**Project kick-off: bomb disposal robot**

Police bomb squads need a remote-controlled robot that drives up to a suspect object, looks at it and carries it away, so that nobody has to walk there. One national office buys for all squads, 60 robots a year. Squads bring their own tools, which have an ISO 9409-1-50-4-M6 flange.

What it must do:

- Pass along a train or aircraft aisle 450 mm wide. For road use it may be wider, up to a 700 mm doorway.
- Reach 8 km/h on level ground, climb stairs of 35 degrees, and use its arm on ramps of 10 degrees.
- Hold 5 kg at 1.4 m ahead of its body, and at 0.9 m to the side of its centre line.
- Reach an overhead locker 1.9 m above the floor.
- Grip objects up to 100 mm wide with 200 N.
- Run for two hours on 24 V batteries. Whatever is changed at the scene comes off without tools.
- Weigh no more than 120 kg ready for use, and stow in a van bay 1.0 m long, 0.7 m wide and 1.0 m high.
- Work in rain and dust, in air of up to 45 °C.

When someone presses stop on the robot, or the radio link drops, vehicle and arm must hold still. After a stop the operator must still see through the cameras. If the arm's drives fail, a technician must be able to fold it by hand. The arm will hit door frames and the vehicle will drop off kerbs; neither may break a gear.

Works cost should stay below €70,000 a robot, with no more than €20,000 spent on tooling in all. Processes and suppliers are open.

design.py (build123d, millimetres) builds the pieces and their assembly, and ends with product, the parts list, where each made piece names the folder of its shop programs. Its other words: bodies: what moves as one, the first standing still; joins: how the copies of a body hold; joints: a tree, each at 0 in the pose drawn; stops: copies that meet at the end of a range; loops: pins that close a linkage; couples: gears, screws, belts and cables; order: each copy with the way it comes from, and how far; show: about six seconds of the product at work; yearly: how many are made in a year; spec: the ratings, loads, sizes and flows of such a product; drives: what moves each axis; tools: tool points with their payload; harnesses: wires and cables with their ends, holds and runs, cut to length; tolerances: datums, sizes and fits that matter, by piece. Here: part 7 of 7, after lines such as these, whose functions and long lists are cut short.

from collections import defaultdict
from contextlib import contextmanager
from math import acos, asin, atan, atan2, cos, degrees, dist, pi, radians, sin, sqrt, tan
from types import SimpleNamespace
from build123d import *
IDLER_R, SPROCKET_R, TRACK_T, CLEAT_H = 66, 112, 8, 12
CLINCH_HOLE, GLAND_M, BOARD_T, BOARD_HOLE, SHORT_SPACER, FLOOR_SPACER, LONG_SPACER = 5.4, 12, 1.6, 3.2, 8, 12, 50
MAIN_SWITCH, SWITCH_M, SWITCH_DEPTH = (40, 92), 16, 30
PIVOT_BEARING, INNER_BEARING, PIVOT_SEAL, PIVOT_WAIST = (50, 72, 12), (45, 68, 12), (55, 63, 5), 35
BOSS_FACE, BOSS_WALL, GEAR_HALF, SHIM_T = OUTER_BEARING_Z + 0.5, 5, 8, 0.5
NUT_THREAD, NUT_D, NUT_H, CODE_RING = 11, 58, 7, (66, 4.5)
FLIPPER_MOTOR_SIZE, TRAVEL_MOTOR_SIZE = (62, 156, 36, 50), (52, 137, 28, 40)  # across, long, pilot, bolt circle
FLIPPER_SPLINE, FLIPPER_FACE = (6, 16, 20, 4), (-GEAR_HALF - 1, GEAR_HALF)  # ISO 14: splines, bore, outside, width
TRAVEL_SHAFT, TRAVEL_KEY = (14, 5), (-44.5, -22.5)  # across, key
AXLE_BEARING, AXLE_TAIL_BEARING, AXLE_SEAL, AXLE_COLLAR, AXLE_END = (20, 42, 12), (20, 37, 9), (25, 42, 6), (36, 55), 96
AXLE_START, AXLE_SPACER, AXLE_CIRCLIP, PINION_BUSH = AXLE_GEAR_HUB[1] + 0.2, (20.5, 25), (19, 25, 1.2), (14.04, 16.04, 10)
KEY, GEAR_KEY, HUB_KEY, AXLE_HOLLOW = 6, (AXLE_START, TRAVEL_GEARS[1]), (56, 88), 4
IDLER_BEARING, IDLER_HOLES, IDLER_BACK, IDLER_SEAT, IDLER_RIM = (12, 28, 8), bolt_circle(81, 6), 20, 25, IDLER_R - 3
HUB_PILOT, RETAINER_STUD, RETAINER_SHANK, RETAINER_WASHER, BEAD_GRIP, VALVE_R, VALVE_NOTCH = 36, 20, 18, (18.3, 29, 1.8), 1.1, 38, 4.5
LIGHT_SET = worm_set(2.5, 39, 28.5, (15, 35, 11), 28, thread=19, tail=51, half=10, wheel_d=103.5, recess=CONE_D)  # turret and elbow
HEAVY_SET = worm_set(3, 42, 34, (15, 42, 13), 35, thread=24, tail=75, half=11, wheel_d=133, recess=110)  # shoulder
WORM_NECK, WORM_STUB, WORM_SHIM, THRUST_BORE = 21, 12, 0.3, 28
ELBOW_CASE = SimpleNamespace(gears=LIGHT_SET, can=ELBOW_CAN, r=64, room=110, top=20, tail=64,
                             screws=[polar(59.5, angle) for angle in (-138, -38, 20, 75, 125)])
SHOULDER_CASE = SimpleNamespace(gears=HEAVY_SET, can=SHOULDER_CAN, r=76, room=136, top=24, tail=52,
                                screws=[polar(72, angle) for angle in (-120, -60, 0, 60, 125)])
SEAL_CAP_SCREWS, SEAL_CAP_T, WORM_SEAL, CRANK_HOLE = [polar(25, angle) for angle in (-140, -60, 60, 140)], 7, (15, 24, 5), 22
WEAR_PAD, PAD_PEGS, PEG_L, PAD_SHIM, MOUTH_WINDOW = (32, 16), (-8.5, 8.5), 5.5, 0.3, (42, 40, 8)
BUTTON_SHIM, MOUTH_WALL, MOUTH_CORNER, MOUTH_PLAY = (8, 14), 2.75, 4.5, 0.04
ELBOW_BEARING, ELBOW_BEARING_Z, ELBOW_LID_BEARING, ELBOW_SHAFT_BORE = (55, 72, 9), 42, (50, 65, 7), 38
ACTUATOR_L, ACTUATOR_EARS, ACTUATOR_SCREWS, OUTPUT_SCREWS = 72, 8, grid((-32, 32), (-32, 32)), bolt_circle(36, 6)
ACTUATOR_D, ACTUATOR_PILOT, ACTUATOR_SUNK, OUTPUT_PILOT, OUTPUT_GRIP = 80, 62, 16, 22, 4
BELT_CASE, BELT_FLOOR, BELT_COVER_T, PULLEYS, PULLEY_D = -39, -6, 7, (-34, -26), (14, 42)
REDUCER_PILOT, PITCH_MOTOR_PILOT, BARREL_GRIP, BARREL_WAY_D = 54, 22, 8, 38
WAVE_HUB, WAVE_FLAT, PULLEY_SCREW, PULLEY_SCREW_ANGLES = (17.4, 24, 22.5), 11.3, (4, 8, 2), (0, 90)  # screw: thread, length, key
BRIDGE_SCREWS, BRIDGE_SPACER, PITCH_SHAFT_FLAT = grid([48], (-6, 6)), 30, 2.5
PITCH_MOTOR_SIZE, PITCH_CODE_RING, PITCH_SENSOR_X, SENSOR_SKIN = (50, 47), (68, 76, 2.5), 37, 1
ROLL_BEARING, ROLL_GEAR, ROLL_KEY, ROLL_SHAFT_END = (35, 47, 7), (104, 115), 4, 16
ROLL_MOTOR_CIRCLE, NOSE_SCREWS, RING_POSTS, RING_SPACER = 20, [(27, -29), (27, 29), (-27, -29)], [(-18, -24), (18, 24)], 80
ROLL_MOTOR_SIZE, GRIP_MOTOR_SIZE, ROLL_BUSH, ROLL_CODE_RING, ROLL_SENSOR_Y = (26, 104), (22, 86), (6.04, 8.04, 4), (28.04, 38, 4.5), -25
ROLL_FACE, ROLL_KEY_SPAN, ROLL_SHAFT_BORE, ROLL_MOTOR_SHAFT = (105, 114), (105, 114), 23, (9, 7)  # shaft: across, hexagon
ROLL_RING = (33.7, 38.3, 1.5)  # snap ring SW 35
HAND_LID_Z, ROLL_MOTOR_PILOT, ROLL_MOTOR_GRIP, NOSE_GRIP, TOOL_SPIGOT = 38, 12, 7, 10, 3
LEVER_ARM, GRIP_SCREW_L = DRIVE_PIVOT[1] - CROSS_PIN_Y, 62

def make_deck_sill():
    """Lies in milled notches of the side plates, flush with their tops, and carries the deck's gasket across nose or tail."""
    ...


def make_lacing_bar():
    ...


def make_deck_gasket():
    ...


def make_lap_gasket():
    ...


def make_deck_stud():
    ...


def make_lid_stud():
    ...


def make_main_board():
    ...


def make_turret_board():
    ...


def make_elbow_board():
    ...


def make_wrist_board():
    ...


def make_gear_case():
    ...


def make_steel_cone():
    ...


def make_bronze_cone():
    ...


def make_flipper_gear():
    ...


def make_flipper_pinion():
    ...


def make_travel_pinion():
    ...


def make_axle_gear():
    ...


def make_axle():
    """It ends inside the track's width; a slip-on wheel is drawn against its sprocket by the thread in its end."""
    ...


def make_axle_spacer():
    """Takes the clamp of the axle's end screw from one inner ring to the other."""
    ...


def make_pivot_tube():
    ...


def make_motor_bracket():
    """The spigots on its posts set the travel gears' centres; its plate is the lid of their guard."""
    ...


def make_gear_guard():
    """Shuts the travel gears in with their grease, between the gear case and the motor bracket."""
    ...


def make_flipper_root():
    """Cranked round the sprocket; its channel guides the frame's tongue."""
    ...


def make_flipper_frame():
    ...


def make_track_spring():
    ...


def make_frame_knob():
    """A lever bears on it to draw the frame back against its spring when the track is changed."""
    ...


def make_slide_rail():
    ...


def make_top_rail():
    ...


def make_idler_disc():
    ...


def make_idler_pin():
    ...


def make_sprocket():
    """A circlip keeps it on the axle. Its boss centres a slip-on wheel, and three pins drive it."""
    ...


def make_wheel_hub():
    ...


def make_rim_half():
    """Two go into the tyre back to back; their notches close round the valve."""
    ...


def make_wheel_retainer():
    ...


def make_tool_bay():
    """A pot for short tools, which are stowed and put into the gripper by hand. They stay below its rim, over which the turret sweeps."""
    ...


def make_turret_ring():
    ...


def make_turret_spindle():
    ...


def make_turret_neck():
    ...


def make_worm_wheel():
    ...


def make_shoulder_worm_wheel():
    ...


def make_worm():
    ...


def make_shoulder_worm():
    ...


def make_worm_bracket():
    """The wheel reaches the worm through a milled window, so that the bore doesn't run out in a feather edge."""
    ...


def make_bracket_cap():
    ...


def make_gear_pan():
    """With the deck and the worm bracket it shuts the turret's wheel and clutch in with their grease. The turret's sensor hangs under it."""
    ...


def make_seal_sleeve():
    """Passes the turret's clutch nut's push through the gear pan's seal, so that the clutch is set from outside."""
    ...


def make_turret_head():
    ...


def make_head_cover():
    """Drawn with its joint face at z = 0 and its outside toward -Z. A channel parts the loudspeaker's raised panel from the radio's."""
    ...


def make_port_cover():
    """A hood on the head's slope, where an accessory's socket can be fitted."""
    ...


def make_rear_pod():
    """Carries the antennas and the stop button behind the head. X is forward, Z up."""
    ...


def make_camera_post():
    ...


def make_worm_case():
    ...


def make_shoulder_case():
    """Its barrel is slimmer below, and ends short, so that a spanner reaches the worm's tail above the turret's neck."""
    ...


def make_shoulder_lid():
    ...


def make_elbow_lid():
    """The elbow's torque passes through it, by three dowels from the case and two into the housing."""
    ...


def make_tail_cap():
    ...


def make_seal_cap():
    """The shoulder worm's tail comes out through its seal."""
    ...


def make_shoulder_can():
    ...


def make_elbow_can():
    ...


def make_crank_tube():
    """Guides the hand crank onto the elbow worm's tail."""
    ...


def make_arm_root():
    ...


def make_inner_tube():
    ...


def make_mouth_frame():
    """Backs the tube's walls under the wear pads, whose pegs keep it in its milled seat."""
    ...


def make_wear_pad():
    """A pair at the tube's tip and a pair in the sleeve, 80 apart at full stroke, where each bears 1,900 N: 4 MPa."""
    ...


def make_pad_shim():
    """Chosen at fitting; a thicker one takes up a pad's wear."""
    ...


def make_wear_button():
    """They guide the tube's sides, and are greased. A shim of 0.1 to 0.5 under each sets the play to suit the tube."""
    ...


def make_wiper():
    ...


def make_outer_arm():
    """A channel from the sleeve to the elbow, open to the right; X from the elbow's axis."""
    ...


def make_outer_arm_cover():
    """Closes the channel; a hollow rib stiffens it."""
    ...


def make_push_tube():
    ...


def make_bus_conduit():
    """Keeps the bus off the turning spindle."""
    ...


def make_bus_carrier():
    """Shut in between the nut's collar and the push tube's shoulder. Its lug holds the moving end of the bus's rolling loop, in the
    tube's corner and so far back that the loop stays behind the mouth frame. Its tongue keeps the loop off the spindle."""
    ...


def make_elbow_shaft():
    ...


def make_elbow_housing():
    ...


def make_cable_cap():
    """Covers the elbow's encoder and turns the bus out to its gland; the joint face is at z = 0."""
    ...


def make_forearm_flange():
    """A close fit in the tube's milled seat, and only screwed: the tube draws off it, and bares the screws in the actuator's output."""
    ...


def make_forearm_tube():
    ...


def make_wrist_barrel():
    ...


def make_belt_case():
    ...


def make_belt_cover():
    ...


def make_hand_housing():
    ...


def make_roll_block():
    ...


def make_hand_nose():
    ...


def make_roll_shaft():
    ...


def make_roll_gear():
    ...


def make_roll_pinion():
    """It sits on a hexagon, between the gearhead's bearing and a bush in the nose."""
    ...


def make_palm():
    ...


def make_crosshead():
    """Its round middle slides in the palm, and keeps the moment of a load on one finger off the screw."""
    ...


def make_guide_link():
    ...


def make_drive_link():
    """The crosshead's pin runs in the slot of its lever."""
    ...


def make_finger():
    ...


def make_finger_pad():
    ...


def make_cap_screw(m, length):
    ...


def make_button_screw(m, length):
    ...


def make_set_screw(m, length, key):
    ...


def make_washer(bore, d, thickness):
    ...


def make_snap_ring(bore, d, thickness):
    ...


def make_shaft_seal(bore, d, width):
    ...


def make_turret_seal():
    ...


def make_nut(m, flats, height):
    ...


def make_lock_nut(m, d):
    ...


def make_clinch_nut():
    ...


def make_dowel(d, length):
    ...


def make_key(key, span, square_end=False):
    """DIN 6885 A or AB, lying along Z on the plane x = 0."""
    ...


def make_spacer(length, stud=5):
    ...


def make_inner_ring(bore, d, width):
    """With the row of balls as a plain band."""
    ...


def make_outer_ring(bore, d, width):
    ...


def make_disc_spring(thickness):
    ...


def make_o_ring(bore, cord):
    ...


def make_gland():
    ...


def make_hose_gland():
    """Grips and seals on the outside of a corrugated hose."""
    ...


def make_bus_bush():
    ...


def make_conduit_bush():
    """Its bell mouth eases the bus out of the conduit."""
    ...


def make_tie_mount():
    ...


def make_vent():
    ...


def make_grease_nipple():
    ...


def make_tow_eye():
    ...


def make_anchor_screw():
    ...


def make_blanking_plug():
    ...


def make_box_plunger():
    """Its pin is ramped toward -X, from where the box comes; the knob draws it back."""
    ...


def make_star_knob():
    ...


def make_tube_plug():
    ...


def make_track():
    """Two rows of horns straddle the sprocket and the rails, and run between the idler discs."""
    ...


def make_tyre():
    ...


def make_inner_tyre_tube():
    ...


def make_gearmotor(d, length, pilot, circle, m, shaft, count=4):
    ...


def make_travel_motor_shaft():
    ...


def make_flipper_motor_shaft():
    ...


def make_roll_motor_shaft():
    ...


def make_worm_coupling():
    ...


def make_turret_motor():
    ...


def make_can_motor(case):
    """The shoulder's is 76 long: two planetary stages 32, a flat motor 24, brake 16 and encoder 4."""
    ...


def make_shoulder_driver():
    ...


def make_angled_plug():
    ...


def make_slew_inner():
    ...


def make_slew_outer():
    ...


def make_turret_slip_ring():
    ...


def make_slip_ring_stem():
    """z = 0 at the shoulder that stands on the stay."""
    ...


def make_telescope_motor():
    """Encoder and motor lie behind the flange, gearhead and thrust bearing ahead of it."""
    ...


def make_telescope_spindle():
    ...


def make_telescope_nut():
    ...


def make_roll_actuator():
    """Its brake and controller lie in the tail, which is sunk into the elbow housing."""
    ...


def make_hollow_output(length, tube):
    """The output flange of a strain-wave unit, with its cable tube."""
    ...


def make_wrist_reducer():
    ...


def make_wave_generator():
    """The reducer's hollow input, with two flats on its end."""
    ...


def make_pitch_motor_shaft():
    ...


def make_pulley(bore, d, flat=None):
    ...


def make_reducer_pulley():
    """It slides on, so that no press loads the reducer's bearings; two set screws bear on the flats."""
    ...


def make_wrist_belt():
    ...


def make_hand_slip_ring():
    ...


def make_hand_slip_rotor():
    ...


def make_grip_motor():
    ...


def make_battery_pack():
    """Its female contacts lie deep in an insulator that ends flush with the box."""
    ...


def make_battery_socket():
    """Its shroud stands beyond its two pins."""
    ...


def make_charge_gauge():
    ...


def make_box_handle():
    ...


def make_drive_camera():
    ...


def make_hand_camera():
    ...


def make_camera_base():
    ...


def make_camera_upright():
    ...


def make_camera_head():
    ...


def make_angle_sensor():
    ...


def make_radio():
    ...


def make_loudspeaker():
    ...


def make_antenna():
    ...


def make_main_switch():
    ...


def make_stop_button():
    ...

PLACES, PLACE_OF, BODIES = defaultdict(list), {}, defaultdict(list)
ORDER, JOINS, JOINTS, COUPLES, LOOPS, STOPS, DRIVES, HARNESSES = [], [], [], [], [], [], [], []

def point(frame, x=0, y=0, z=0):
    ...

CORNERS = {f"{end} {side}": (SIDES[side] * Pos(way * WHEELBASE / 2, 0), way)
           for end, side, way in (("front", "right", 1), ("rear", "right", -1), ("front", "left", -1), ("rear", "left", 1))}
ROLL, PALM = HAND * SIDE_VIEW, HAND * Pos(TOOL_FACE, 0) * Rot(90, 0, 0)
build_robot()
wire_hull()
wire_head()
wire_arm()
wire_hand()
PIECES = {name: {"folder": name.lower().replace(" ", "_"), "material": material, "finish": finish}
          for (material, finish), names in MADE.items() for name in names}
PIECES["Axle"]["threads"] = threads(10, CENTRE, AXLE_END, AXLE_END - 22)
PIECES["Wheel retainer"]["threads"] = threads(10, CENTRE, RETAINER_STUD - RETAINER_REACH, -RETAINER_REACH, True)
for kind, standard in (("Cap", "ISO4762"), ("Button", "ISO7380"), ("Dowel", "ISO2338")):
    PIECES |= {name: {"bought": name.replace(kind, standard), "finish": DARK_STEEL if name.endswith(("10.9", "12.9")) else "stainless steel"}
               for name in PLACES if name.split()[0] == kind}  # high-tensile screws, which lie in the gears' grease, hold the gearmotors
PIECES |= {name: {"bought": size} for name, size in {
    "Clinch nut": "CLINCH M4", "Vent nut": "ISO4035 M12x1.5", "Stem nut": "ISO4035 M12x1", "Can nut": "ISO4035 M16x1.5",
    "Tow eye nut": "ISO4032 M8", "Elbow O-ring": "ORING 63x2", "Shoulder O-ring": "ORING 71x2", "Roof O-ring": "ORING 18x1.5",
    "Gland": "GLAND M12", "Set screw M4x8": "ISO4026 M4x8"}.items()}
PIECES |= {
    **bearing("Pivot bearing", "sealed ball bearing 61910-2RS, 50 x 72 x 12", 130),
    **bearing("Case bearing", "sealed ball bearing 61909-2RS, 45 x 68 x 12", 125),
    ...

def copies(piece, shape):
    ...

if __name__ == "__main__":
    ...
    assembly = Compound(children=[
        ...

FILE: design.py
        *copies("Deck stud", make_deck_stud()),  # Deck stud
        *copies("Lid stud", make_lid_stud()),  # Lid stud
        *copies("Turret ring", make_turret_ring()),  # Turret ring
        *copies("Head cover", make_head_cover()),  # Head cover
        *copies("Camera post", make_camera_post()),  # Camera post
        *copies("Outer arm", make_outer_arm()),  # Outer arm
        *copies("Outer arm cover", make_outer_arm_cover()),  # Outer arm cover
        *copies("Elbow housing", make_elbow_housing()),  # Elbow housing
        *copies("Forearm flange", make_forearm_flange()),  # Forearm flange
        *copies("Wrist barrel", make_wrist_barrel()),  # Wrist barrel
        *copies("Belt case", make_belt_case()),  # Belt case
        *copies("Belt cover", make_belt_cover()),  # Belt cover
        *copies("Hand housing", make_hand_housing()),  # Hand housing
        *copies("Hand nose", make_hand_nose()),  # Hand nose
        *copies("Inner tube", make_inner_tube()),  # Inner tube
        *copies("Forearm tube", make_forearm_tube()),  # Forearm tube
        *copies("Tool bay", make_tool_bay()),  # Tool bay
        *copies("Turret neck", make_turret_neck()),  # Turret neck
        *copies("Turret head", make_turret_head()),  # Turret head
        *copies("Rear pod", make_rear_pod()),  # Rear pod
        *copies("Worm case", make_worm_case()),  # Worm case
        *copies("Shoulder case", make_shoulder_case()),  # Shoulder case
        *copies("Seal cap", make_seal_cap()),  # Seal cap
        *copies("Shoulder lid", make_shoulder_lid()),  # Shoulder lid
        *copies("Elbow lid", make_elbow_lid()),  # Elbow lid
        *copies("Tail cap", make_tail_cap()),  # Tail cap
        *copies("Shoulder can", make_shoulder_can()),  # Shoulder can
        *copies("Elbow can", make_elbow_can()),  # Elbow can
        *copies("Crank tube", make_crank_tube()),  # Crank tube
        *copies("Cable cap", make_cable_cap()),  # Cable cap
        *copies("Frame knob", make_frame_knob()),  # Frame knob
        *copies("Wheel hub", make_wheel_hub()),  # Wheel hub
        *copies("Idler disc", make_idler_disc()),  # Idler disc
        *copies("Sprocket", make_sprocket()),  # Sprocket
        *copies("Rim half", make_rim_half()),  # Rim half
        *copies("Gear case", make_gear_case()),  # Gear case
        *copies("Motor bracket", make_motor_bracket()),  # Motor bracket
        *copies("Worm bracket", make_worm_bracket()),  # Worm bracket
        *copies("Bracket cap", make_bracket_cap()),  # Bracket cap
        *copies("Gear pan", make_gear_pan()),  # Gear pan
        *copies("Push tube", make_push_tube()),  # Push tube
        *copies("Bus conduit", make_bus_conduit()),  # Bus conduit
        *copies("Lacing bar", make_lacing_bar()),  # Lacing bar
        *copies("Deck sill", make_deck_sill()),  # Deck sill
        *copies("Roll block", make_roll_block()),  # Roll block

        *copies("Axle spacer", make_axle_spacer()),  # Axle spacer
        *copies("Flipper root", make_flipper_root()),  # Flipper root
        *copies("Flipper frame", make_flipper_frame()),  # Flipper frame
        *copies("Arm root", make_arm_root()),  # Arm root
        *copies("Palm", make_palm()),  # Palm
        *copies("Drive link", make_drive_link()),  # Drive link
        *copies("Guide link", make_guide_link()),  # Guide link
        *copies("Finger", make_finger()),  # Finger
        *copies("Wheel retainer", make_wheel_retainer()),  # Wheel retainer
        *copies("Pivot tube", make_pivot_tube()),  # Pivot tube
        *copies("Seal sleeve", make_seal_sleeve()),  # Seal sleeve
        *copies("Turret spindle", make_turret_spindle()),  # Turret spindle
        *copies("Elbow shaft", make_elbow_shaft()),  # Elbow shaft
        *copies("Roll shaft", make_roll_shaft()),  # Roll shaft
        *copies("Axle", make_axle()),  # Axle
        *copies("Flipper gear", make_flipper_gear()),  # Flipper gear
        *copies("Flipper pinion", make_flipper_pinion()),  # Flipper pinion
        *copies("Axle gear", make_axle_gear()),  # Axle gear
        *copies("Travel pinion", make_travel_pinion()),  # Travel pinion
        *copies("Roll gear", make_roll_gear()),  # Roll gear
        *copies("Roll pinion", make_roll_pinion()),  # Roll pinion
        *copies("Worm", make_worm()),  # Worm
        *copies("Shoulder worm", make_shoulder_worm()),  # Shoulder worm
        *copies("Steel cone", make_steel_cone()),  # Steel cone
        *copies("Bronze cone", make_bronze_cone()),  # Bronze cone
        *copies("Idler pin", make_idler_pin()),  # Idler pin
        *copies("Track spring", make_track_spring()),  # Track spring
        *copies("Worm wheel", make_worm_wheel()),  # Worm wheel
        *copies("Shoulder worm wheel", make_shoulder_worm_wheel()),  # Shoulder worm wheel
        *copies("Crosshead", make_crosshead()),  # Crosshead
        *copies("Slide rail", make_slide_rail()),  # Slide rail
        *copies("Top rail", make_top_rail()),  # Top rail
        *copies("Gear guard", make_gear_guard()),  # Gear guard
        *copies("Wear button", make_wear_button()),  # Wear button
        *copies("Wear pad", make_wear_pad()),  # Wear pad
        *copies("Port cover", make_port_cover()),  # Port cover
        *copies("Pad shim", make_pad_shim()),  # Pad shim
        *copies("Mouth frame", make_mouth_frame()),  # Mouth frame
        *copies("Bus carrier", make_bus_carrier()),  # Bus carrier
        *copies("Deck gasket", make_deck_gasket()),  # Deck gasket
        *copies("Lap gasket", make_lap_gasket()),  # Lap gasket
        *copies("Wiper", make_wiper()),  # Wiper
        *copies("Finger pad", make_finger_pad()),  # Finger pad
        *copies("Main board", make_main_board()),  # Main board
        *copies("Turret board", make_turret_board()),  # Turret board
        *copies("Elbow board", make_elbow_board()),  # Elbow board
        *copies("Wrist board", make_wrist_board()),  # Wrist board
        *copies("Cap M3x12 12.9", make_cap_screw(3, 12)),  # Cap M3x12 12.9
        *copies("Cap M4x12", make_cap_screw(4, 12)),  # Cap M4x12
        *copies("Cap M4x16", make_cap_screw(4, 16)),  # Cap M4x16
        *copies("Cap M4x25", make_cap_screw(4, 25)),  # Cap M4x25
        *copies("Cap M4x35", make_cap_screw(4, 35)),  # Cap M4x35
        *copies("Cap M4x70", make_cap_screw(4, 70)),  # Cap M4x70
        *copies("Cap M5x12", make_cap_screw(5, 12)),  # Cap M5x12
        *copies("Cap M5x12 12.9", make_cap_screw(5, 12)),  # Cap M5x12 12.9
        *copies("Cap M5x16", make_cap_screw(5, 16)),  # Cap M5x16
        *copies("Cap M5x20", make_cap_screw(5, 20)),  # Cap M5x20
        *copies("Cap M5x25", make_cap_screw(5, 25)),  # Cap M5x25
        *copies("Cap M6x12", make_cap_screw(6, 12)),  # Cap M6x12
        *copies("Cap M6x16", make_cap_screw(6, 16)),  # Cap M6x16
        *copies("Cap M6x25", make_cap_screw(6, 25)),  # Cap M6x25
        *copies("Cap M6x45", make_cap_screw(6, 45)),  # Cap M6x45
        *copies("Cap M8x10", make_cap_screw(8, 10)),  # Cap M8x10
        *copies("Cap M8x16", make_cap_screw(8, 16)),  # Cap M8x16
        *copies("Cap M8x20", make_cap_screw(8, 20)),  # Cap M8x20
        *copies("Cap M8x40", make_cap_screw(8, 40)),  # Cap M8x40
        *copies("Cap M8x70", make_cap_screw(8, 70)),  # Cap M8x70
        *copies("Button M3x6", make_button_screw(3, 6)),  # Button M3x6
        *copies("Button M3x8", make_button_screw(3, 8)),  # Button M3x8
        *copies("Button M3x10", make_button_screw(3, 10)),  # Button M3x10
        *copies("Button M3x12", make_button_screw(3, 12)),  # Button M3x12
        *copies("Button M4x8", make_button_screw(4, 8)),  # Button M4x8
        *copies("Button M4x10", make_button_screw(4, 10)),  # Button M4x10
        *copies("Button M4x10 10.9", make_button_screw(4, 10)),  # Button M4x10 10.9
        *copies("Button M4x12", make_button_screw(4, 12)),  # Button M4x12
        *copies("Button M4x16", make_button_screw(4, 16)),  # Button M4x16
        *copies("Button M4x25", make_button_screw(4, 25)),  # Button M4x25
        *copies("Button M4x30", make_button_screw(4, 30)),  # Button M4x30
        *copies("Button M5x8", make_button_screw(5, 8)),  # Button M5x8
        *copies("Button M5x10", make_button_screw(5, 10)),  # Button M5x10
        *copies("Button M5x12", make_button_screw(5, 12)),  # Button M5x12
        *copies("Button M5x16", make_button_screw(5, 16)),  # Button M5x16
        *copies("Button M6x12", make_button_screw(6, 12)),  # Button M6x12
        *copies("Button M6x16", make_button_screw(6, 16)),  # Button M6x16
        *copies("Dowel 5x12", make_dowel(5, 12)),  # Dowel 5x12
        *copies("Dowel 5x28", make_dowel(5, 28)),  # Dowel 5x28
        *copies("Dowel 6x12", make_dowel(6, 12)),  # Dowel 6x12
        *copies("Dowel 6x16", make_dowel(6, 16)),  # Dowel 6x16
        *copies("Dowel 6x20", make_dowel(6, 20)),  # Dowel 6x20
        *copies("Dowel 8x16", make_dowel(8, 16)),  # Dowel 8x16
        *copies("Dowel 12x40", make_dowel(12, 40)),  # Dowel 12x40
        *copies("Set screw M4x8", make_set_screw(*PULLEY_SCREW)),  # Set screw M4x8
        *copies("Clinch nut", make_clinch_nut()),  # Clinch nut
        *copies("Vent nut", make_nut(12, 18, 6)),  # Vent nut
        *copies("Stem nut", make_nut(12, 18, 6)),  # Stem nut
        *copies("Can nut", make_nut(16, 24, 8)),  # Can nut
        *copies("Tow eye nut", make_nut(8, 13, 6.8)),  # Tow eye nut
        *copies("Elbow O-ring", make_o_ring(63, 2)),  # Elbow O-ring
        *copies("Shoulder O-ring", make_o_ring(71, 2)),  # Shoulder O-ring
        *copies("Roof O-ring", make_o_ring(18, 1.5)),  # Roof O-ring
        *copies("Gland", make_gland()),  # Gland
        *copies("Hose gland", make_hose_gland()),  # Hose gland
        *copies("Pivot bearing inner", make_inner_ring(*PIVOT_BEARING)),  # Pivot bearing inner
        *copies("Pivot bearing outer", make_outer_ring(*PIVOT_BEARING)),  # Pivot bearing outer
        *copies("Case bearing inner", make_inner_ring(*INNER_BEARING)),  # Case bearing inner
        *copies("Case bearing outer", make_outer_ring(*INNER_BEARING)),  # Case bearing outer
        *copies("Elbow lid bearing inner", make_inner_ring(*ELBOW_LID_BEARING)),  # Elbow lid bearing inner
        *copies("Elbow lid bearing outer", make_outer_ring(*ELBOW_LID_BEARING)),  # Elbow lid bearing outer
        *copies("Elbow bearing inner", make_inner_ring(*ELBOW_BEARING)),  # Elbow bearing inner
        *copies("Elbow bearing outer", make_outer_ring(*ELBOW_BEARING)),  # Elbow bearing outer
        *copies("Roll bearing inner", make_inner_ring(*ROLL_BEARING)),  # Roll bearing inner
        *copies("Roll bearing outer", make_outer_ring(*ROLL_BEARING)),  # Roll bearing outer
        *copies("Worm bearing inner", make_inner_ring(*LIGHT_SET.bearing)),  # Worm bearing inner
        *copies("Worm bearing outer", make_outer_ring(*LIGHT_SET.bearing)),  # Worm bearing outer
        *copies("Shoulder worm bearing inner", make_inner_ring(*HEAVY_SET.bearing)),  # Shoulder worm bearing inner
        *copies("Shoulder worm bearing outer", make_outer_ring(*HEAVY_SET.bearing)),  # Shoulder worm bearing outer
        *copies("Axle tail bearing inner", make_inner_ring(*AXLE_TAIL_BEARING)),  # Axle tail bearing inner
        *copies("Axle tail bearing outer", make_outer_ring(*AXLE_TAIL_BEARING)),  # Axle tail bearing outer
        *copies("Axle bearing inner", make_inner_ring(*AXLE_BEARING)),  # Axle bearing inner
        *copies("Axle bearing outer", make_outer_ring(*AXLE_BEARING)),  # Axle bearing outer
        *copies("Idler bearing inner", make_inner_ring(*IDLER_BEARING)),  # Idler bearing inner
        *copies("Idler bearing outer", make_outer_ring(*IDLER_BEARING)),  # Idler bearing outer
        *copies("Slew bearing inner", make_slew_inner()),  # Slew bearing inner
        *copies("Slew bearing outer", make_slew_outer()),  # Slew bearing outer
        *copies("Pivot seal", make_shaft_seal(*PIVOT_SEAL)),  # Pivot seal
        *copies("Axle seal", make_shaft_seal(*AXLE_SEAL)),  # Axle seal
        *copies("Turret seal", make_turret_seal()),  # Turret seal
        *copies("Worm seal", make_shaft_seal(*WORM_SEAL)),  # Worm seal
        *copies("Idler tyre", make_washer(2 * IDLER_RIM, 2 * IDLER_R, 9)),  # Idler tyre
        *copies("Disc spring", make_disc_spring(3)),  # Disc spring
        *copies("Light disc spring", make_disc_spring(2.25)),  # Light disc spring
        *copies("Pinion bush", make_washer(*PINION_BUSH)),  # Pinion bush
        *copies("Roll bush", make_washer(*ROLL_BUSH)),  # Roll bush
        *copies("Clutch nut", make_lock_nut(INNER_BEARING[0], NUT_D)),  # Clutch nut
        *copies("Code ring", make_washer(NUT_D + 0.04, *CODE_RING)),  # Code ring
        *copies("Roll code ring", make_washer(*ROLL_CODE_RING)),  # Roll code ring
        *copies("Pitch code ring", make_washer(*PITCH_CODE_RING)),  # Pitch code ring
        *copies("Angle sensor", make_angle_sensor()),  # Angle sensor
        *copies("Gear key", make_key(KEY, GEAR_KEY, square_end=True)),  # Gear key
        *copies("Hub key", make_key(KEY, HUB_KEY)),  # Hub key
        *copies("Roll key", make_key(ROLL_KEY, ROLL_KEY_SPAN)),  # Roll key
        *copies("Axle shim", make_washer(20, 25, 1)),  # Axle shim
        *copies("Button shim", make_washer(*BUTTON_SHIM, PAD_SHIM)),  # Button shim
        *copies("Pivot shim", make_washer(50.1, 54.8, SHIM_T)),  # Pivot shim
        *copies("Roll shim", make_washer(35, 38.6, 1)),  # Roll shim
        *copies("Worm shim", make_washer(28, 34.9, WORM_SHIM)),  # Worm shim
        *copies("Shoulder worm shim", make_washer(32, 41.9, WORM_SHIM)),  # Shoulder worm shim
        *copies("Roll ring", make_snap_ring(*ROLL_RING)),  # Roll ring
        *copies("Axle circlip", make_snap_ring(*AXLE_CIRCLIP)),  # Axle circlip
        *copies("Box plunger", make_box_plunger()),  # Box plunger
        *copies("Star knob", make_star_knob()),  # Star knob
        *copies("Retainer washer", make_washer(*RETAINER_WASHER)),  # Retainer washer
        *copies("Tow eye washer", make_washer(8.4, 24, 2)),  # Tow eye washer
        *copies("Axle washer", make_washer(6.4, 30, 2)),  # Axle washer
        *copies("Floor spacer", make_spacer(FLOOR_SPACER, stud=0)),  # Floor spacer
        *copies("Short spacer", make_spacer(SHORT_SPACER)),  # Short spacer
        *copies("Bridge spacer", make_spacer(BRIDGE_SPACER)),  # Bridge spacer
        *copies("Bus bush", make_bus_bush()),  # Bus bush
        *copies("Conduit bush", make_conduit_bush()),  # Conduit bush
        *copies("Tie mount", make_tie_mount()),  # Tie mount
        *copies("Long spacer", make_spacer(LONG_SPACER)),  # Long spacer
        *copies("Ring spacer", make_spacer(RING_SPACER)),  # Ring spacer
        *copies("Vent", make_vent()),  # Vent
        *copies("Grease nipple", make_grease_nipple()),  # Grease nipple
        *copies("Tow eye", make_tow_eye()),  # Tow eye
        *copies("Anchor screw", make_anchor_screw()),  # Anchor screw
        *copies("Blanking plug", make_blanking_plug()),  # Blanking plug
        *copies("Tube plug", make_tube_plug()),  # Tube plug
        *copies("Tyre", make_tyre()),  # Tyre
        *copies("Inner tyre tube", make_inner_tyre_tube()),  # Inner tyre tube
        *copies("Track", make_track()),  # Track
        *copies("Flipper motor", make_gearmotor(*FLIPPER_MOTOR_SIZE, 5, FLIPPER_SPLINE[2])),  # Flipper motor
        *copies("Flipper motor shaft", make_flipper_motor_shaft()),  # Flipper motor shaft
        *copies("Travel motor", make_gearmotor(*TRAVEL_MOTOR_SIZE, 4, TRAVEL_SHAFT[0])),  # Travel motor
        *copies("Travel motor shaft", make_travel_motor_shaft()),  # Travel motor shaft
        *copies("Turret motor", make_turret_motor()),  # Turret motor
        *copies("Turret motor output", make_worm_coupling()),  # Turret motor output
        *copies("Shoulder motor", make_can_motor(SHOULDER_CASE)),  # Shoulder motor
        *copies("Shoulder motor output", make_worm_coupling()),  # Shoulder motor output
        *copies("Shoulder driver", make_shoulder_driver()),  # Shoulder driver
        *copies("Elbow motor", make_can_motor(ELBOW_CASE)),  # Elbow motor
        *copies("Elbow motor output", make_worm_coupling()),  # Elbow motor output
        *copies("Elbow plug", make_angled_plug()),  # Elbow plug
        *copies("Shoulder plug", make_angled_plug()),  # Shoulder plug
        *copies("Telescope motor", make_telescope_motor()),  # Telescope motor
        *copies("Telescope spindle", make_telescope_spindle()),  # Telescope spindle
        *copies("Telescope nut", make_telescope_nut()),  # Telescope nut
        *copies("Roll actuator", make_roll_actuator()),  # Roll actuator
        *copies("Roll actuator output", make_hollow_output(ACTUATOR_L + ACTUATOR_SUNK, 20)),  # Roll actuator output
        *copies("Wrist reducer", make_wrist_reducer()),  # Wrist reducer
        *copies("Wave generator", make_wave_generator()),  # Wave generator
        *copies("Flexspline", make_hollow_output(39, 17)),  # Flexspline
        *copies("Pitch motor", make_gearmotor(*PITCH_MOTOR_SIZE, PITCH_MOTOR_PILOT, 32, 3, 6)),  # Pitch motor
        *copies("Pitch motor shaft", make_pitch_motor_shaft()),  # Pitch motor shaft
        *copies("Motor pulley", make_pulley(6, PULLEY_D[0], PITCH_SHAFT_FLAT)),  # Motor pulley
        *copies("Reducer pulley", make_reducer_pulley()),  # Reducer pulley
        *copies("Wrist belt", make_wrist_belt()),  # Wrist belt
        *copies("Roll motor", make_gearmotor(*ROLL_MOTOR_SIZE, ROLL_MOTOR_PILOT, ROLL_MOTOR_CIRCLE, 3, ROLL_MOTOR_SHAFT[0], 2)),  # Roll motor
        *copies("Roll motor shaft", make_roll_motor_shaft()),  # Roll motor shaft
        *copies("Grip motor", make_grip_motor()),  # Grip motor
        *copies("Grip screw", make_dowel(8, GRIP_SCREW_L)),  # Grip screw
        *copies("Turret slip ring", make_turret_slip_ring()),  # Turret slip ring
        *copies("Slip ring stem", make_slip_ring_stem()),  # Slip ring stem
        *copies("Hand slip ring", make_hand_slip_ring()),  # Hand slip ring
        *copies("Hand slip rotor", make_hand_slip_rotor()),  # Hand slip rotor
        *copies("Battery pack", make_battery_pack()),  # Battery pack
        *copies("Battery socket", make_battery_socket()),  # Battery socket
        *copies("Charge gauge", make_charge_gauge()),  # Charge gauge
        *copies("Box handle", make_box_handle()),  # Box handle
        *copies("Drive camera", make_drive_camera()),  # Drive camera
        *copies("Hand camera", make_hand_camera()),  # Hand camera
        *copies("Camera base", make_camera_base()),  # Camera base
        *copies("Camera upright", make_camera_upright()),  # Camera upright
        *copies("Camera head", make_camera_head()),  # Camera head
        *copies("Radio", make_radio()),  # Radio
        *copies("Loudspeaker", make_loudspeaker()),  # Loudspeaker
        *copies("Antenna", make_antenna()),  # Antenna
        *copies("Main switch", make_main_switch()),  # Main switch
        *copies("Main switch nut", make_nut(SWITCH_M, 19, 3)),  # Main switch nut
        *copies("Stop button", make_stop_button()),  # Stop button
        *copies("Stop button nut", make_washer(22, 29, 5)),  # Stop button nut
    ])

TRAVEL_JOINTS = [f"{corner} travel" for corner in CORNERS]

product = {
    "name": "Bomb disposal robot with four track flippers",
    "yearly": 60,
    "pieces": PIECES,
    "bodies": dict(BODIES),
    "joins": JOINS,  # screws get thread-locker, and seams with no gasket a flange sealant; neither is listed
    # The controller keeps a range that has no stop, by the axis's absolute sensor, and keeps arm and flippers apart. With the turret more
    # than 40 degrees off the hull's line it holds the tool within 1,000 of the turret's axis, as the 400 wide track asks.
    # Between 95 and 159 degrees of the shoulder it holds the telescope at least 40 out, so that the sleeve passes the motor's can. Between
    # 35 and 95 degrees of the elbow, where the outer arm passes the elbow's camera, it holds that camera's pan within 100 degrees.
    "joints": JOINTS,
    "stops": STOPS,
    "loops": LOOPS,
    "couples": COUPLES,
    "drives": DRIVES,
    "tools": [{"on": "Palm-1", "at": point(PALM, 170), "payload_kg": 5}],
    # These dowels lie far apart and all carry torque: each pair of pieces is screwed together, reamed as one, and marked.
    "tolerances": {"together": [["Worm case", "Elbow lid"], ["Turret spindle", "Turret neck"]]},
    "harnesses": HARNESSES,
    "order": ORDER,
    "show": [
        {"move": {joint: -120 for joint in TRAVEL_JOINTS} | {"turret camera pan": 25, "elbow camera tilt": 15, "rear left flipper": 35}, "seconds": 0.8},
        {"move": {"shoulder": -8, "telescope": 40, "wrist pitch": -12, "grip": 2, "rear left flipper": 0}, "seconds": 1},
        {"move": {"grip": -9}, "seconds": 0.4},
        {"move": {"shoulder": 25, "elbow": 30, "telescope": -110, "forearm roll": 30, "gripper roll": 90, "rear right flipper": 35}, "seconds": 1},
        {"move": {"turret": 60, "turret camera tilt": -25, "elbow camera pan": 30, "rear right flipper": 0}, "seconds": 1},
        {"move": {"shoulder": -8, "elbow": 0, "telescope": 40, "forearm roll": 0, "front right flipper": 35}, "seconds": 1},
        {"move": {"grip": 2, "front right flipper": 0}, "seconds": 0.6},
        {"move": {"turret": -55, "shoulder": 20, "elbow": 20}, "seconds": 1.4},
        {"move": {"front left flipper": 35}, "seconds": 0.5},
        {"move": {"front left flipper": 0}, "seconds": 0.5},
        {"move": {drive["joint"]: 0 for drive in DRIVES}, "seconds": 1},
    ],
    "spec": {"grams": 90000, "volts": 24, "run_hours": 2},
}
